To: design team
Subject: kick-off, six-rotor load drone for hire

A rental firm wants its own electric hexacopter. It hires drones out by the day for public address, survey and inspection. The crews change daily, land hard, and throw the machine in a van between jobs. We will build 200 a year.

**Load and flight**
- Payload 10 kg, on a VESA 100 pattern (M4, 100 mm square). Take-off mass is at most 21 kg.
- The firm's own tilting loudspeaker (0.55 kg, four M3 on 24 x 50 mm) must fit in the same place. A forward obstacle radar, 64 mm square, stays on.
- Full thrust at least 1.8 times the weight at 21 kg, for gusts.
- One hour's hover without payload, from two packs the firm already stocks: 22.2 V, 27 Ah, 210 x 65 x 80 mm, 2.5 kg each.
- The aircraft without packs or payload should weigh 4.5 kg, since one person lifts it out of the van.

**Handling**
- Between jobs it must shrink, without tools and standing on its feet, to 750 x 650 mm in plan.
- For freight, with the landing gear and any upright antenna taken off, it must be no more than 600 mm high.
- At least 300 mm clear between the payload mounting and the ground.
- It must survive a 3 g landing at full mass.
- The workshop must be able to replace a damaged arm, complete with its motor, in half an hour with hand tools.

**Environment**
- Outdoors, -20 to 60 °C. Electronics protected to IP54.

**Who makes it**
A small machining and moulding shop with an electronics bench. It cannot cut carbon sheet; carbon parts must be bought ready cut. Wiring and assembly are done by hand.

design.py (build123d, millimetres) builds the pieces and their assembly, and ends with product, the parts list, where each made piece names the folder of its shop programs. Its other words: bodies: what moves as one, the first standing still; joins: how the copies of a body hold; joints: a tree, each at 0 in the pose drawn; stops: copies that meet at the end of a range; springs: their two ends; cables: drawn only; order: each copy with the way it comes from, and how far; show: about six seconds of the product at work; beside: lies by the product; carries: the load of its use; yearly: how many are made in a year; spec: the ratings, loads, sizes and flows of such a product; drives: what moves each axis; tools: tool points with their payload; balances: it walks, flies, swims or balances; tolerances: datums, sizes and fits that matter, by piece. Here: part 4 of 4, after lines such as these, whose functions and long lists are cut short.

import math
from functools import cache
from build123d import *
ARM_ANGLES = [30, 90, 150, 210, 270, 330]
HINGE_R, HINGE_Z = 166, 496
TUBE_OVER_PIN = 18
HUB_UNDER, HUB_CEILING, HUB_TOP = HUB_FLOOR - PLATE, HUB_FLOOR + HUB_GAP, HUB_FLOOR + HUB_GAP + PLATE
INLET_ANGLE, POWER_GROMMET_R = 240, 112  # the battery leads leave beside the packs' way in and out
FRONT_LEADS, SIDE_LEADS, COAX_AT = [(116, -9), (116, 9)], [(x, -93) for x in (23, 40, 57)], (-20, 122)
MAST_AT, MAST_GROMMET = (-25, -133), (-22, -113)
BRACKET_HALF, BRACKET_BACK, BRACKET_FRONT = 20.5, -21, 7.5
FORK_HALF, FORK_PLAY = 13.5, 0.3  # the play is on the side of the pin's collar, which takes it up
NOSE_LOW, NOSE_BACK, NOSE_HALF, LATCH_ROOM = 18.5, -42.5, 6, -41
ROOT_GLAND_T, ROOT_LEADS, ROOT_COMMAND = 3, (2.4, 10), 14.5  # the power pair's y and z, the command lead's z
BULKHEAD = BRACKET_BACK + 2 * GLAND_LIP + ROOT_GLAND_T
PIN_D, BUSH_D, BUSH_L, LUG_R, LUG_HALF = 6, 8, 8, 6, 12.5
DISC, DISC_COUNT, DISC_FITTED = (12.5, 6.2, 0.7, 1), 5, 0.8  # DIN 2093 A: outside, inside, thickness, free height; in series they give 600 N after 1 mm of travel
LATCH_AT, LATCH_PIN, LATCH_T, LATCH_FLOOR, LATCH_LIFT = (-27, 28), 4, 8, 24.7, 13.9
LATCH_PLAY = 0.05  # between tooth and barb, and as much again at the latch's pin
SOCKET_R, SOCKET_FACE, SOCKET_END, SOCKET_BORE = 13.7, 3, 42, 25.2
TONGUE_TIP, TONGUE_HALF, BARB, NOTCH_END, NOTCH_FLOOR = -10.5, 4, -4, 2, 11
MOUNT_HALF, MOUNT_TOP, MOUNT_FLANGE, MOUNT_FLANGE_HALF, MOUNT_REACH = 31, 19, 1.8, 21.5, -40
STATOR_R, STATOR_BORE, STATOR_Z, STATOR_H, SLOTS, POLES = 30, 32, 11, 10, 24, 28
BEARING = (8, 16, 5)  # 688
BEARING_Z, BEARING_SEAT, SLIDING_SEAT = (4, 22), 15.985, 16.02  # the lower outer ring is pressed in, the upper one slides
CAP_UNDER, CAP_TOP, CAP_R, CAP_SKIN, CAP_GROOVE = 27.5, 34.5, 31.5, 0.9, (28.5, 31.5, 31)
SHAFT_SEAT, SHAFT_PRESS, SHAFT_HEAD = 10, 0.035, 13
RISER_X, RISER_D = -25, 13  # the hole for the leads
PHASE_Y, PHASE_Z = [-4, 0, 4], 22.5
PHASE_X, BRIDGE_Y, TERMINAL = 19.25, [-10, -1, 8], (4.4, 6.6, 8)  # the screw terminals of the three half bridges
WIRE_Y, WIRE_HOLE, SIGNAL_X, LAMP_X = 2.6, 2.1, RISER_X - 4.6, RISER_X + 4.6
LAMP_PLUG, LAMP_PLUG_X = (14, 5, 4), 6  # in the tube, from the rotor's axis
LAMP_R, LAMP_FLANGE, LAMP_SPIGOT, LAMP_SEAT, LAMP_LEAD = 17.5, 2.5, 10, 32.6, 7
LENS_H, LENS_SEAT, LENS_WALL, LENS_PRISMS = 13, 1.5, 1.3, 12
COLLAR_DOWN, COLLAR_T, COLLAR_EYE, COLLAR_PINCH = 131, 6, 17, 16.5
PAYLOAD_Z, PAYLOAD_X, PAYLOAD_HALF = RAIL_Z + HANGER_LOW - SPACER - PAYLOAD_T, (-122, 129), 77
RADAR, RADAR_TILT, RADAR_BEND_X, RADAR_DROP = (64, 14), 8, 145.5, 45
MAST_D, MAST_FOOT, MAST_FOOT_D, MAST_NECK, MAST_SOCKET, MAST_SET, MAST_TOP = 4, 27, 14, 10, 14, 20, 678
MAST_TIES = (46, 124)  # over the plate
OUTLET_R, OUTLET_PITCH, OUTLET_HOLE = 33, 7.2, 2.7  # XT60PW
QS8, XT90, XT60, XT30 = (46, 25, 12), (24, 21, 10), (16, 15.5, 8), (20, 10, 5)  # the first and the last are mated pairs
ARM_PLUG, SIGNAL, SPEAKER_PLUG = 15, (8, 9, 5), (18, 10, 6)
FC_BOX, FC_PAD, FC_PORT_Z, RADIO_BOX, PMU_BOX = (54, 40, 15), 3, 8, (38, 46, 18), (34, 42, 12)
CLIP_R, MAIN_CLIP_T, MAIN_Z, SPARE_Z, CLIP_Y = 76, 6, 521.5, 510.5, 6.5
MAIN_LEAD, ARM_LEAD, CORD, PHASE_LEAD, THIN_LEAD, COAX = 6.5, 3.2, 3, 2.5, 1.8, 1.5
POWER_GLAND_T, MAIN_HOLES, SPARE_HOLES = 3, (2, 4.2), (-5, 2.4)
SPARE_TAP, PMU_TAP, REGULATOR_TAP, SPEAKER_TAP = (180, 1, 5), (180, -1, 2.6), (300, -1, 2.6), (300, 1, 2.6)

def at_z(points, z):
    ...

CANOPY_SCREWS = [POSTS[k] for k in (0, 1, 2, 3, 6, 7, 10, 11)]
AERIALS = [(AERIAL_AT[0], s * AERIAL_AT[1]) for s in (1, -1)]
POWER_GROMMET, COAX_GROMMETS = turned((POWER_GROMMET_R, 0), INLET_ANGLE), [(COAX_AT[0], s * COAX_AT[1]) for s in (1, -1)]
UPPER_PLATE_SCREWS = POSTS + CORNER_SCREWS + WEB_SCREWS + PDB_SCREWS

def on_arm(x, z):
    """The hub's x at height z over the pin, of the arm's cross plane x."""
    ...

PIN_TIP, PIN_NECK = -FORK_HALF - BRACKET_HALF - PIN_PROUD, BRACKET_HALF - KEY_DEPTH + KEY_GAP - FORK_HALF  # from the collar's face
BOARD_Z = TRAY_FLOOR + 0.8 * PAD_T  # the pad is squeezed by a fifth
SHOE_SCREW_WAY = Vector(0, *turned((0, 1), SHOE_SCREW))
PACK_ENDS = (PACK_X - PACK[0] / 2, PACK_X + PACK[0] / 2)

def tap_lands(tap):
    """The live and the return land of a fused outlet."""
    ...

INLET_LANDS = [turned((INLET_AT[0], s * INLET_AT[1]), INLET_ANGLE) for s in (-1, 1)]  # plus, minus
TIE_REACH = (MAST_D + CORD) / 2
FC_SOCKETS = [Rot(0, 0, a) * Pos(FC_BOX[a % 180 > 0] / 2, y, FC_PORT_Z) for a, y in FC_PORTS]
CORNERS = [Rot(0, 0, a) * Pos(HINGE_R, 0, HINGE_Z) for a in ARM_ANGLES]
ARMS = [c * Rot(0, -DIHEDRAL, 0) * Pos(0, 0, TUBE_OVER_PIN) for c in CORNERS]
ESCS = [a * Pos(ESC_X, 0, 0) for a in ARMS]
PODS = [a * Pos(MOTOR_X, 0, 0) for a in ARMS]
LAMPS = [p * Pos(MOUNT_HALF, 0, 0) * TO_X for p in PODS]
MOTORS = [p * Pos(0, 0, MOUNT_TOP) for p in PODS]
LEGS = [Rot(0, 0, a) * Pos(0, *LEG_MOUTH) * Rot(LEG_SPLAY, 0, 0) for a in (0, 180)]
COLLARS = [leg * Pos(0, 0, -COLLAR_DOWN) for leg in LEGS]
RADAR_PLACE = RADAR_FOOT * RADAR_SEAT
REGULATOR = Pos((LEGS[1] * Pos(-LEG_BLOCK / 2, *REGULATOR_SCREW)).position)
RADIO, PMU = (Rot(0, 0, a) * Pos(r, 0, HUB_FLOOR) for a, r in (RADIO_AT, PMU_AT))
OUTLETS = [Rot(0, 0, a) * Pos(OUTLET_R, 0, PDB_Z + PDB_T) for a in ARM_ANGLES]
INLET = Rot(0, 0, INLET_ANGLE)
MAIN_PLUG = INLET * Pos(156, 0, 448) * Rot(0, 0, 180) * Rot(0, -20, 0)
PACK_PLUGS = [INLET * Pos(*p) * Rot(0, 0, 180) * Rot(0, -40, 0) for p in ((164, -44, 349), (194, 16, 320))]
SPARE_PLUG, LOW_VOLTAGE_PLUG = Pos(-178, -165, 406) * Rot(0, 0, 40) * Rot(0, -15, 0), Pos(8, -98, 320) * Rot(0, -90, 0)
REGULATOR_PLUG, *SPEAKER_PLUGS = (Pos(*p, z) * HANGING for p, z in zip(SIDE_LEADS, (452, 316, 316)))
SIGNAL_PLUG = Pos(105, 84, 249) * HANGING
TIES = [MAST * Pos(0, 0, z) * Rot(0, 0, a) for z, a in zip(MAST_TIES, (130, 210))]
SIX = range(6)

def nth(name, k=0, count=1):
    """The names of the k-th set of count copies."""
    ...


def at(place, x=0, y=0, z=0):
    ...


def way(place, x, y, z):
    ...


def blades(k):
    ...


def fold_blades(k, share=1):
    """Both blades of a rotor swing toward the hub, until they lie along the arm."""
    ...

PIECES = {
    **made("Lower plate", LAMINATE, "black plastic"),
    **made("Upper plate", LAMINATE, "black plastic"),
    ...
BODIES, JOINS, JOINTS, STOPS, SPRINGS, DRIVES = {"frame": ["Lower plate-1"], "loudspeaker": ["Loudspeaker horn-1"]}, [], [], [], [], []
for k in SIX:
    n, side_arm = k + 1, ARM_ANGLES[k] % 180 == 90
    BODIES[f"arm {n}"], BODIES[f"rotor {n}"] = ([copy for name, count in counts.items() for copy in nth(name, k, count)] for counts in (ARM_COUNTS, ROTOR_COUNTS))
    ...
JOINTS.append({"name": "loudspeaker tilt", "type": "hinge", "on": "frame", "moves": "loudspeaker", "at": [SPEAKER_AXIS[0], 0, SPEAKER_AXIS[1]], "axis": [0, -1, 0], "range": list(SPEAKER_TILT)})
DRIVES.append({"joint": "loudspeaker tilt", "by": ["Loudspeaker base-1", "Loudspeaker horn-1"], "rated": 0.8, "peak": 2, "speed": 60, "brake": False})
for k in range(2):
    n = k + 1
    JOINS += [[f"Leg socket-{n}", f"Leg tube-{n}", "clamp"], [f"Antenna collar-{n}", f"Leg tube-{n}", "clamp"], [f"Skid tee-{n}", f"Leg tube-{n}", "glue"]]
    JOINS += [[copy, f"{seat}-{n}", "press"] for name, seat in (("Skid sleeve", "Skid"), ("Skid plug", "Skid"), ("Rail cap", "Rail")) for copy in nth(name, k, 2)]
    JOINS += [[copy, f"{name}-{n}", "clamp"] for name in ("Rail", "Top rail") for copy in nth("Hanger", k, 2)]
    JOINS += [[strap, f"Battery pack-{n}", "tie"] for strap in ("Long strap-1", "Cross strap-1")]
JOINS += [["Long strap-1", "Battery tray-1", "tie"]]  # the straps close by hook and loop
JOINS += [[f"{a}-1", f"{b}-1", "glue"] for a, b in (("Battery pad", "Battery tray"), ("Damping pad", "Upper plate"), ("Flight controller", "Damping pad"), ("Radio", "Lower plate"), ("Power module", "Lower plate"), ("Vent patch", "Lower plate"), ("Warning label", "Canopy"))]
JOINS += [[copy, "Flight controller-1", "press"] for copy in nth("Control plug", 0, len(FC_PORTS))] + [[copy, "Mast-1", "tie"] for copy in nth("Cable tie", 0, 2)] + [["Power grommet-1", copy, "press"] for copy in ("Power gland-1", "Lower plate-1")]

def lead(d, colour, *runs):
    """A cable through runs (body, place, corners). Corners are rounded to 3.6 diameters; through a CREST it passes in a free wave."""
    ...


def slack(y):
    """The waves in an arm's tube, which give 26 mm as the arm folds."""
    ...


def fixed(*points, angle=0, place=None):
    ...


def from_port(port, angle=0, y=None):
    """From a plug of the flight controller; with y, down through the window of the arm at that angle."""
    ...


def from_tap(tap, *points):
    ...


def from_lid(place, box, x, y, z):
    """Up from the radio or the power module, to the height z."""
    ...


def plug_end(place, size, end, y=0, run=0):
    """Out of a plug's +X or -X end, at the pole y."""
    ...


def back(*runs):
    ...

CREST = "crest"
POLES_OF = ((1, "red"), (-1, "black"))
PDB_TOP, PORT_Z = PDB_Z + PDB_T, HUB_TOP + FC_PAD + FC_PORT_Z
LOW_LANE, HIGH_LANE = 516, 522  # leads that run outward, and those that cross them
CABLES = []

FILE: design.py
for k, (a, side) in enumerate(zip(ARM_ANGLES, (-13, 0, 13, -13, 13, 13))):
    arm, plug_z, gland_out = f"arm {k + 1}", PDB_TOP + XT60[2] / 2, HINGE_R + BULKHEAD + 2
    for s, colour in POLES_OF:
        y, z = ROOT_LEADS[0] * s, HINGE_Z + ROOT_LEADS[1]
        CABLES.append(lead(ARM_LEAD, colour, fixed(*[(r, OUTLET_PITCH / 2 * s, plug_z) for r in (OUTLET_R - 1 + XT60[0] + ARM_PLUG, CLIP_R + 6)], (96, y, 511), (116, y, 496), (134, y, z), (gland_out, y, z), angle=a),
                           (arm, ARMS[k], [(6, 2 * s, -4), *slack(2 * s)]), (arm, ESCS[k], [(RISER_X, WIRE_Y * s, -4), (RISER_X, WIRE_Y * s, BOARD_Z)])))
    CABLES.append(lead(THIN_LEAD, "white", *from_port(k, a, side), fixed((84, side, LOW_LANE), (102, 0, LOW_LANE), *[(r, 0, HINGE_Z + ROOT_COMMAND) for r in (120, gland_out)], angle=a),
                       (arm, ARMS[k], [(6, 0, -0.5), (18, 5.5, -0.5), *slack(5.2)]), (arm, ESCS[k], [(SIGNAL_X - 12, 5, 2), (SIGNAL_X, 0, 2), (SIGNAL_X, 0, BOARD_Z)])))
    for land, y in zip(BRIDGE_Y, PHASE_Y):
        CABLES.append(lead(PHASE_LEAD, "black", (arm, ESCS[k], [(PHASE_X, land, PHASE_Z), (PHASE_X + 5, land, PHASE_Z), (34, y, PHASE_Z)]), (arm, PODS[k], [(-26, y, PHASE_Z), (-21.5, y, MOUNT_TOP + STATOR_Z - 3)])))
    lamp_plug_ends = [LAMP_PLUG_X + s * LAMP_PLUG[0] / 2 for s in (-1, 1)]  # the waves let the plug come out of the tube
    CABLES += [lead(THIN_LEAD, "red", (arm, ESCS[k], [(LAMP_X, 0, BOARD_Z), (LAMP_X, 0, -7), (-11, 0, -7), *[(x, 0, z, CREST) for x, z in ((14, 7), (38, -7), (60, 6))]]), (arm, PODS[k], [(-6, 0, 0), (lamp_plug_ends[0], 0, 0)])),
               lead(THIN_LEAD, "red", (arm, PODS[k], [(lamp_plug_ends[1], 0, 0)]), (arm, LAMPS[k], [(0, 0, LAMP_FLANGE - LENS_SEAT)]))]

# The packs in series: main plus to pack 1 plus, pack 1 minus by the link to pack 2 plus, pack 2 minus to main minus. All of it hangs beside the packs' way out
POLE = QS8[1] / 4
CABLES += [
    lead(MAIN_LEAD, "red", plug_end(MAIN_PLUG, QS8, -1, POLE, 30), fixed((230, -50, 326), place=INLET), *back(plug_end(PACK_PLUGS[0], QS8, -1, POLE, 13))),
    lead(MAIN_LEAD, "red", plug_end(PACK_PLUGS[0], QS8, -1, -POLE, 68), *back(plug_end(PACK_PLUGS[1], QS8, -1, POLE, 26))),
    lead(MAIN_LEAD, "black", plug_end(MAIN_PLUG, QS8, -1, -POLE, 30), fixed((256, 22, 345), (256, 22, 297), place=INLET), *back(plug_end(PACK_PLUGS[1], QS8, -1, -POLE, 13)))]
for s, colour in POLES_OF:
    main_r, main_y, spare_r, spare_y = POWER_GROMMET_R + MAIN_HOLES[0], -s * MAIN_HOLES[1], POWER_GROMMET_R + SPARE_HOLES[0], s * SPARE_HOLES[1]
    land, spare_land = INLET_LANDS[s < 0], tap_lands(SPARE_TAP)[s < 0]
    CABLES += [
        lead(MAIN_LEAD, colour, fixed((*land, PDB_TOP), (*land, MAIN_Z)), fixed((main_r, main_y, MAIN_Z), (main_r, main_y, 464), place=INLET), plug_end(MAIN_PLUG, QS8, 1, POLE * s)),
        lead(MAIN_LEAD, colour, fixed((PACK_ENDS[0], -35, 450 - 4 * s), (-136, -35, 450 - 4 * s), (-118 - 3 * s, -98 + 4 * s, 450 - 4 * s)), *back(plug_end(PACK_PLUGS[0], QS8, 1, POLE * s, 14))),
        lead(MAIN_LEAD, colour, fixed((PACK_ENDS[0], 35, 414 - 4 * s), (-130, 35, 414 - 4 * s), (-140, -112, 414 - 4 * s), (-75 - 4 * s, -140, 395 - 6 * s)), *back(plug_end(PACK_PLUGS[1], QS8, 1, POLE * s, 24))),
        lead(ARM_LEAD, colour, fixed((*spare_land, PDB_TOP), (*spare_land, SPARE_Z)), fixed((53 - 2 * s, 2 * s - 18, SPARE_Z), (64, CLIP_Y * s, SPARE_Z), (CLIP_R + 6, CLIP_Y * s, SPARE_Z), (spare_r, spare_y, SPARE_Z), (spare_r, spare_y, 440 - 2.5 * s), place=INLET),
             *back(plug_end(SPARE_PLUG, XT90, 1, XT90[1] / 4 * s, 20))),
        lead(PHASE_LEAD, colour, fixed((30, 1.5 * s, 5), (30, 1.5 * s, -50), place=REGULATOR), *back(plug_end(LOW_VOLTAGE_PLUG, XT60, 1, OUTLET_PITCH / 2 * s, 20)))]

(regulator_way, *speaker_ways), SPEAKER_INLET = SIDE_LEADS, (-37, 295)
CABLES += [
    lead(CORD, "black", from_tap(REGULATOR_TAP, (*regulator_way, LOW_LANE)), plug_end(REGULATOR_PLUG, XT30, 1)),
    lead(CORD, "black", plug_end(REGULATOR_PLUG, XT30, -1, run=16), fixed((12, 0, -14), (12, 0, 5), place=REGULATOR)),
    lead(CORD, "red", from_tap(SPEAKER_TAP, (*speaker_ways[0], LOW_LANE)), plug_end(SPEAKER_PLUGS[0], SPEAKER_PLUG, 1)),
    lead(CORD, "black", from_lid(RADIO, RADIO_BOX, -2, -16, HIGH_LANE), fixed((76, 36, HIGH_LANE), (76, -45, HIGH_LANE), (*speaker_ways[1], HIGH_LANE)), plug_end(SPEAKER_PLUGS[1], SPEAKER_PLUG, 1)),  # sound and tilt
    *[lead(CORD, "black", plug_end(plug, SPEAKER_PLUG, -1, run=12), fixed((x, y, SPEAKER_INLET[1]), (x, *SPEAKER_INLET))) for plug, x, y in zip(SPEAKER_PLUGS, (8, 14), (-60, -54))],
    lead(PHASE_LEAD, "black", from_tap(PMU_TAP), *back(from_lid(PMU, PMU_BOX, -8, 8, LOW_LANE))),
    lead(2, "black", from_lid(PMU, PMU_BOX, 10, -12, HIGH_LANE), *back(from_lid(RADIO, RADIO_BOX, 10, 12, HIGH_LANE))),
    lead(2, "black", *from_port(8, 90, -14), *back(from_lid(RADIO, RADIO_BOX, 0, 4, LOW_LANE))),
    lead(2, "black", *from_port(9, 90, 14), *back(from_lid(PMU, PMU_BOX, 0, -4, LOW_LANE))),
    lead(CORD, "black", *from_port(10, 270, -14), fixed((*MAST_GROMMET, LOW_LANE - 3), (*MAST_GROMMET, 545)), fixed((TIE_REACH, 0, -8), (TIE_REACH, 0, 8), place=TIES[0]),
         fixed((30, 0, -34), (TIE_REACH, 0, -7), (TIE_REACH, 0, 4), (9, 0, 16), (9, 0, MAST_TOP - HUB_TOP - MAST_TIES[1]), place=TIES[1])),  # GNSS
    lead(CORD, "black", *from_port(7), fixed((84, -6, PORT_Z), (*FRONT_LEADS[0], 510), (*FRONT_LEADS[0], 430)), fixed((RADAR[1] / 2, 0, 65), (RADAR[1] / 2, 0, RADAR[0] / 2), place=RADAR_PLACE)),
    lead(CORD, "black", *from_port(6), fixed((84, 6, PORT_Z), (*FRONT_LEADS[1], 510), (*FRONT_LEADS[1], 445), (116, 88, 425), (112, 92, 320)), *back(plug_end(SIGNAL_PLUG, SIGNAL, 1, run=20))),
    lead(COAX, "black", from_lid(RADIO, RADIO_BOX, 14, 0, LOW_LANE), fixed((*AERIALS[0], LOW_LANE), (*AERIALS[0], HUB_UNDER + 8))),
    lead(COAX, "black", from_lid(RADIO, RADIO_BOX, 6, -18, HIGH_LANE), fixed((82, 40, HIGH_LANE), (82, -50, HIGH_LANE), (*AERIALS[1], HIGH_LANE), (*AERIALS[1], HUB_UNDER + 8)))]
for s, collar, port, across in ((1, COLLARS[0], 19, []), (-1, COLLARS[1], -18, [(88, 44), (88, -55), (76, -99)])):  # coaxial leads down the legs
    grommet = COAX_GROMMETS[s < 0]
    CABLES.append(lead(COAX, "black", from_lid(RADIO, RADIO_BOX, 14, port, HIGH_LANE), fixed(*at_z([*across, (-14, 99 * s)], HIGH_LANE), (*grommet, LOW_LANE), (*grommet, 440)),
                       fixed((-18 * s, 2, 110), (-13 * s, 10, -16), (0, COLLAR_EYE, -16), (0, COLLAR_EYE, -2), place=collar)))


def put(copies, x=0, y=0, z=0, place=Location()):
    """A step: the copies come from (x, y, z) of that place."""
    travel = math.hypot(x, y, z)
    return {"put": [copies] if isinstance(copies, str) else copies, "from": way(place, x / travel, y / travel, z / travel), "travel": round(travel, 1)}


def group(name, first, *steps):
    return {"group": name, "steps": [{"put": [first]}, *steps]}


def bracket_steps(k):
    n, corner, dowels = k + 1, CORNERS[k], nth("Dowel", k, 4)
    return group(f"bracket {n}", f"Root bracket-{n}", put(dowels[:2], z=20), put(dowels[2:], z=-20), put(f"Latch spring-{n}", z=40), put(f"Latch-{n}", z=40), put(f"Latch pin-{n}", y=35, place=corner), put(f"Latch clip-{n}", -20, place=corner))


def arm_steps(k):
    """The arm is built and wired on the bench, with its cover last. While the hub is open, its plugs go through the bare bracket and its tongue comes up under the latch; then the gland goes round the leads."""
    n, arm = k + 1, ARMS[k]
    up, down = (lambda name, count=1, z=z: put(nth(name, k, count), z=z, place=arm) for z in (60, -60))
    bearings, bushes, rivets = list(zip(nth("Bearing outer ring", k, 2), nth("Bearing inner ring", k, 2))), nth("Hinge bush", k, 2), nth("Rivet", k, 4)
    sideways = lambda copies: [put(copy, y=30 * s, place=arm) for copy, s in zip(copies, (1, -1))]
    return [
        group(f"magnet ring {n}", f"Rotor ring-{n}", down("Rotor magnets")),
        group(f"bell {n}", f"Rotor cap-{n}", up("Motor shaft"), put(f"@magnet ring {n}", z=-60, place=arm)),  # then balanced to G6.3, with putty between the magnets
        group(f"motor {n}", f"Motor base-{n}", put(list(bearings[0]), z=-40, place=arm), up("Bearing sleeve"), up("Preload spring"), put(list(bearings[1]), z=40, place=arm), put([f"Stator-{n}", f"Winding-{n}"], z=60, place=arm),
              put(f"@bell {n}", z=60, place=arm), down("Shaft washer"), down("Shaft screw")),
        group(f"pod {n}", f"Motor mount-{n}", put(f"@motor {n}", z=60, place=arm), down("Motor screw", 4)),
        group(f"controller {n}", f"Controller tray-{n}", up("Riser gland"), up("Thermal pad"), up("Controller board"), up("Cover post", 2)),
        group(f"lamp plug {n}", f"Lamp plug-{n}", put(f"Plug cushion-{n}", 20, place=arm)), group(f"lamp {n}", f"Lamp base-{n}", put(f"Lamp board-{n}", 30, place=arm), put(f"Lamp lens-{n}", 30, place=arm)),
        group(f"arm {n}", f"Arm socket-{n}", *sideways(bushes), put(f"Lead liner-{n}", 60, place=arm), put(f"Arm tube-{n}", 60, place=arm), *sideways(rivets[:2]), put(f"@controller {n}", z=60, place=arm), down("Controller strap"), down("Strap screw", 2),
              put(f"@pod {n}", 100, place=arm), *sideways(rivets[2:]), up("Tray screw", 2), put(f"@lamp plug {n}", 50, place=arm), put(f"@lamp {n}", 40, place=arm), put(nth("Pinch screw", k, 4), y=40, place=arm),
              up("Phase gland"), up("Cover gasket"), up("Controller cover"), up("Cover screw", 2)),
        {"put": [f"@arm {n}"], "path": [way(arm, 0, 0, -4), way(arm, 60, 0, 0)]}, put(f"Hinge pin-{n}", y=60, place=arm),
        *[put(copy, y=-20, place=arm) for copy in (*nth("Disc spring", k, DISC_COUNT), f"Hinge washer-{n}", f"Hinge screw-{n}")],
        put(f"Root gland-{n}", -35, place=CORNERS[k]), {"put": [f"Arm plug-{n}"], "path": [way(OUTLETS[k], 9, 0, 0), [0, 0, 60]]}]


def propeller_steps(k):
    """Each blade is moulded round its bush. The blades are paired by their moment about the pivot, to 2 g mm, and the propeller is checked on a balancing arbor."""
    up, names = lambda copies: put(copies, z=50, place=ARMS[k]), [f"blade {k + 1}{side}" for side in "ab"]
    return [*[group(name, bush, up(copy)) for name, copy, bush in zip(names, blades(k), nth("Blade bush", k, 2))],
            group(f"propeller {k + 1}", f"Propeller hub-{k + 1}", up(nth("Wave washer", k, 2)), up([f"@{name}" for name in names]), up(nth("Blade washer", k, 2)), up(nth("Propeller bridge", k)), up(nth("Blade screw", k, 2))),
            up(f"@propeller {k + 1}"), up(nth("Propeller screw", k, 4))]


def leg_steps(k):
    n, leg = k + 1, LEGS[k]
    ends = lambda name, x: [put(copy, s * x, place=leg) for copy, s in zip(nth(name, k, 2), (1, -1))]
    return [group(f"leg {n}", f"Leg tube-{n}", put(f"Antenna collar-{n}", z=200, place=leg), put(f"Collar screw-{n}", 30, place=leg), put(f"Leg antenna-{n}", z=200, place=leg), put(f"Skid tee-{n}", z=-50, place=leg),
                  put(f"Skid-{n}", 200, place=leg), put(f"Skid screw-{n}", *(SHOE_SCREW_WAY * 20), place=leg), *ends("Skid sleeve", 100), *ends("Skid plug", 30)),
            put(f"@leg {n}", z=-70, place=leg), put(nth("Leg screw", k, 2), 40, place=leg)]


def rail_steps(k):
    n, (front, back) = k + 1, nth("Hanger", k, 2)
    return [group(f"rack side {n}", f"Rail-{n}", put(front, 90), put(back, -90), put(f"Top rail-{n}", 310), put(nth("Rail screw", k, 2), z=-30), *[put(copy, x) for copy, x in zip(nth("Rail cap", k, 2), (30, -30))])]


ORDER = [
    {"put": ["Lower plate-1"]}, put(["Power grommet-1", "Vent patch-1", *nth("Grommet", 0, 5), *nth("Coax grommet", 0, 2)], z=30), put("Power gland-1", z=30),
    put(nth("Leg socket", 0, 2), z=-60), put(nth("Leg web", 0, 4), z=50), put(nth("Web screw", 0, 8), z=50),
    *[bracket_steps(k) for k in SIX], put([f"@bracket {k + 1}" for k in SIX], z=60), put([*nth("Standoff", 0, 12), "Main clip-1"], z=60), put(nth("Lower plate screw", 0, 37), z=-30),
    put(nth("Board standoff", 0, 3), z=60), put(nth("Distribution screw", 0, 3), z=-30),
    group("distribution", "Distribution board-1", put(nth("Arm outlet", 0, 6), z=30)), put("@distribution", z=80), put(nth("Roof post", 0, 3), z=60),
    put([*nth("Cable clip", 0, 6), "Radio-1", "Power module-1"], z=80), put(nth("Antenna", 0, 2), z=-30), put(nth("Antenna nut", 0, 2), z=60),
    *rail_steps(0), *rail_steps(1),
    group("deck", "Battery tray-1", put("Battery pad-1", z=20), put("Radar bracket-1", z=80), put(nth("Bracket screw", 0, 2), z=30), put(nth("Lock nut", 0, 2), z=-30)),
    put(["@rack side 1", "@rack side 2"], z=-60), put(nth("Floor screw", 0, 4), z=70), put(nth("Hanger screw", 0, 4), z=70),
    put("@deck", 320), put(nth("Deck screw", 0, 4), z=20), put(["Radar-1", "Radar window-1"], 40, place=RADAR_PLACE), put(nth("Radar screw", 0, 2), -20, place=RADAR_PLACE),
    *[step for k in SIX for step in arm_steps(k)],
    put(nth("Ribbed side", 0, 6), z=70),  # bedded in sealant, against plates and brackets
    group("roof", "Upper plate-1", put("Mast foot-1", z=30), put(nth("Mast screw", 0, 2), z=-30)), put("@roof", z=160), put(nth("Upper plate screw", 0, len(UPPER_PLATE_SCREWS) - len(CANOPY_SCREWS)), z=40),
    put(nth("Payload spacer", 0, 4), z=-30),
    group("payload", "Payload plate-1", put(["Loudspeaker base-1", "Loudspeaker horn-1"], z=-40), put(nth("Payload screw", 0, 4), z=30)), put("@payload", z=-80), put(nth("Spacer screw", 0, 4), z=-40),
    put("Regulator-1", 40), put("Regulator screw-1", 80), put(["Regulator plug-1", *nth("Loudspeaker plug", 0, 2)], z=-100), *leg_steps(0), *leg_steps(1),
    put("Mast-1", z=40), put("GNSS receiver-1", z=30), put(nth("Mast set screw", 0, 2), y=-15), put("Roof grommet-1", z=30), *[{"put": [copy], "in_place": "tied"} for copy in nth("Cable tie", 0, 2)],
    put("Damping pad-1", z=30), put("Flight controller-1", z=30), *[put(f"Control plug-{k + 1}", 15, place=socket) for k, socket in enumerate(FC_SOCKETS)],
    put("Canopy gasket-1", z=100), put("Canopy-1", z=100), put(nth("Canopy screw", 0, 8), z=60), put("Warning label-1", z=50),
    *[step for k in SIX for step in propeller_steps(k)],
    put(["Main plug-1", "Payload plug-1"], 100, place=INLET), put(["Low-voltage plug-1", "Signal plug-1"], z=-100),
    put("Battery pack-1", -260), put("Battery pack-2", -260), {"put": ["Long strap-1"], "in_place": "tied"}, {"put": ["Cross strap-1"], "in_place": "tied"}, put(nth("Battery plug", 0, 2), 100, place=INLET),
    *[put([f"Ground station-{k + 1}", f"Station screen-{k + 1}", *nth("Station key", k, 4), *nth("Station switch ring", k, 4), *nth("Station stick", k, 2)], z=100) for k in range(2)]]


def every(joint, value):
    return {f"{joint} {k + 1}": value for k in SIX}


def every_blade(share):
    return {name: value for k in SIX for name, value in fold_blades(k, share).items()}


CLOSE = 0.02  # four faces at this share the latch's play
STACK = 0.05  # six faces at this set the 1 mm by which the disc springs are pressed
TOLERANCES = {
    "Motor shaft": {"features": [{"at": [BEARING[0] / 2, 0, STATOR_Z], "size": "js6", "ra": 0.8}, {"at": [(SHAFT_SEAT + SHAFT_PRESS) / 2, 0, CAP_TOP - 2], "size": "js6"}]},
    "Rotor cap": {"features": [{"at": [0, 0, CAP_TOP - 2], "size": "H7"}]},
    "Motor base": {"features": [{"at": [0, 0, z + BEARING[2] / 2], "size": size, "ra": 0.8} for z, size in zip(BEARING_Z, ("JS6", "JS7"))]},
    "Root bracket": {"features": [{"at": [LATCH_AT[0], NOSE_HALF - 1, LATCH_AT[1]], "size": "H7", "position": 2 * CLOSE}, {"at": [on_arm(SOCKET_FACE, LATCH_AT[1]), NOSE_HALF + 1, LATCH_AT[1]], "place": CLOSE},
                                  *[{"at": [0, -y, -LUG_R + 1], "place": STACK} for y in (FORK_HALF, BRACKET_HALF)]]},
    "Arm socket": {"features": [{"at": [BARB, 0, NOTCH_FLOOR + 1.5], "place": CLOSE}, *[{"at": [LUG_R - 1, s * LUG_HALF, -TUBE_OVER_PIN], "place": STACK} for s in (1, -1)]]},
    "Hinge pin": {"features": [{"at": [r, 0, z], "place": STACK} for r, z in ((PIN_D / 2 + 1, 0), (PIN_D / 2 - 0.6, PIN_TIP))]},
    "Latch": {"features": [{"at": [on_arm(BARB + LATCH_PLAY, LATCH_AT[1] + 2) - LATCH_AT[0], 0, 2], "place": CLOSE}]}}

product = {
    "name": "Folding hexacopter drone",
    "yearly": 200,
    "pieces": PIECES,
    "bodies": BODIES,
    "joins": JOINS,
    "joints": JOINTS,
    "stops": STOPS,
    "springs": SPRINGS,
    "drives": DRIVES,
    "tools": [{"on": "Payload plate-1", "at": [0, 0, PAYLOAD_Z], "payload_kg": 10}],
    "balances": True,
    "beside": [copy for step in ORDER[-2:] for copy in step["put"]],
    # Supply rails
    #   44.4 V (50.4 V full), 63 A in laden hover, 97 A at rated torque, 175 A for seconds: two packs in series, 8 AWG leads, battery plugs, anti-spark main plug (the isolator), distribution board.
    #     The packs' protection boards break a short circuit ahead of the fuses; they are delayed, so an arm's fuse opens first.
    #   44.4 V an arm, 16 A rated and 29 A peak at 85%: 40 A fuse, XT60 outlet, 14 AWG pair in the tube, controller board. Its bridge feeds the motor by three phase leads on screw terminals, and reads the rotor's angle from them.
    #     Its shunt holds the phase current to 34 A (1.9 N m), and its thermistor lowers that when hot. 5,800 rpm gives 69 N at 1.8 N m: twice the weight at 21 kg.
    #   12 V, 0.3 A an arm: the controller board's converter, for its gate drivers and processor. The lamp branches off behind 22 ohms and a 125 mA fuse on that board, by the thin red lead and its plug:
    #     a short there draws 0.5 A of the converter's 1 A until the fuse opens, and the motor runs on.
    #   44.4 V, fused on the distribution board: power module (2 A), loudspeaker with its servo (2 A), regulator (3 A), payload plug (XT90, 10 A).
    #   5 V 3 A: power module, flight controller, and from its ports GNSS receiver, radar and signal plug. 12 V 2 A: power module, radio. 12 V 8 A: regulator, low-voltage plug (XT60).
    #   Commands: one white lead from the flight controller to each controller board, which answers with its current and temperature, and stops its motor when the pulses end.
    #     The loudspeaker takes sound and tilt from the radio's payload port. The guarded stop is on the ground station.
    "cables": CABLES,
    "order": ORDER,
    "show": [
        {"move": every_blade(1), "seconds": 0.6}, {"move": every("latch", LATCH_LIFT), "seconds": 0.2}, {"move": {joint["name"]: joint["range"][1] for joint in JOINTS if joint["name"].startswith("fold")}, "seconds": 1}, {"move": every("fold", 0), "seconds": 1},
        {"move": every("latch", 0), "seconds": 0.2}, {"move": every_blade(0), "seconds": 0.6}, {"light": True, "seconds": 0.2},
        {"move": {**every("rotor", 1440), "loudspeaker tilt": 40}, "seconds": 1.6, "steady": True}, {"move": {**every("rotor", 2880), "loudspeaker tilt": 0}, "seconds": 1.6, "steady": True}],
    "tolerances": TOLERANCES,
    "carries": [{"on": ["Payload plate-1"], "newtons": 98}],
    # Watts are those of the hover without load, rpm those of the hover at 21 kg
    # IP54 holds for the electronics: glands, grommets, gaskets and sealant shut the hub and the controllers; the motors are open, with varnished windings
    "spec": {"grams": 4500 + 2 * 2500 + 550 + 90 + 2 * 1030, "volts": 44.4, "watts": 960, "run_hours": 1, "ip": 54, "use": "outdoor", "celsius": [-20, 60], "rpm": 4100, "mates": [["Payload plate-1", "VESA 100"]],
             "loads": [{"on": "Motor base-1", "newtons": 69, "way": way(MOTORS[0], 0, 0, 1), "at": at(MOTORS[0])}]},
}
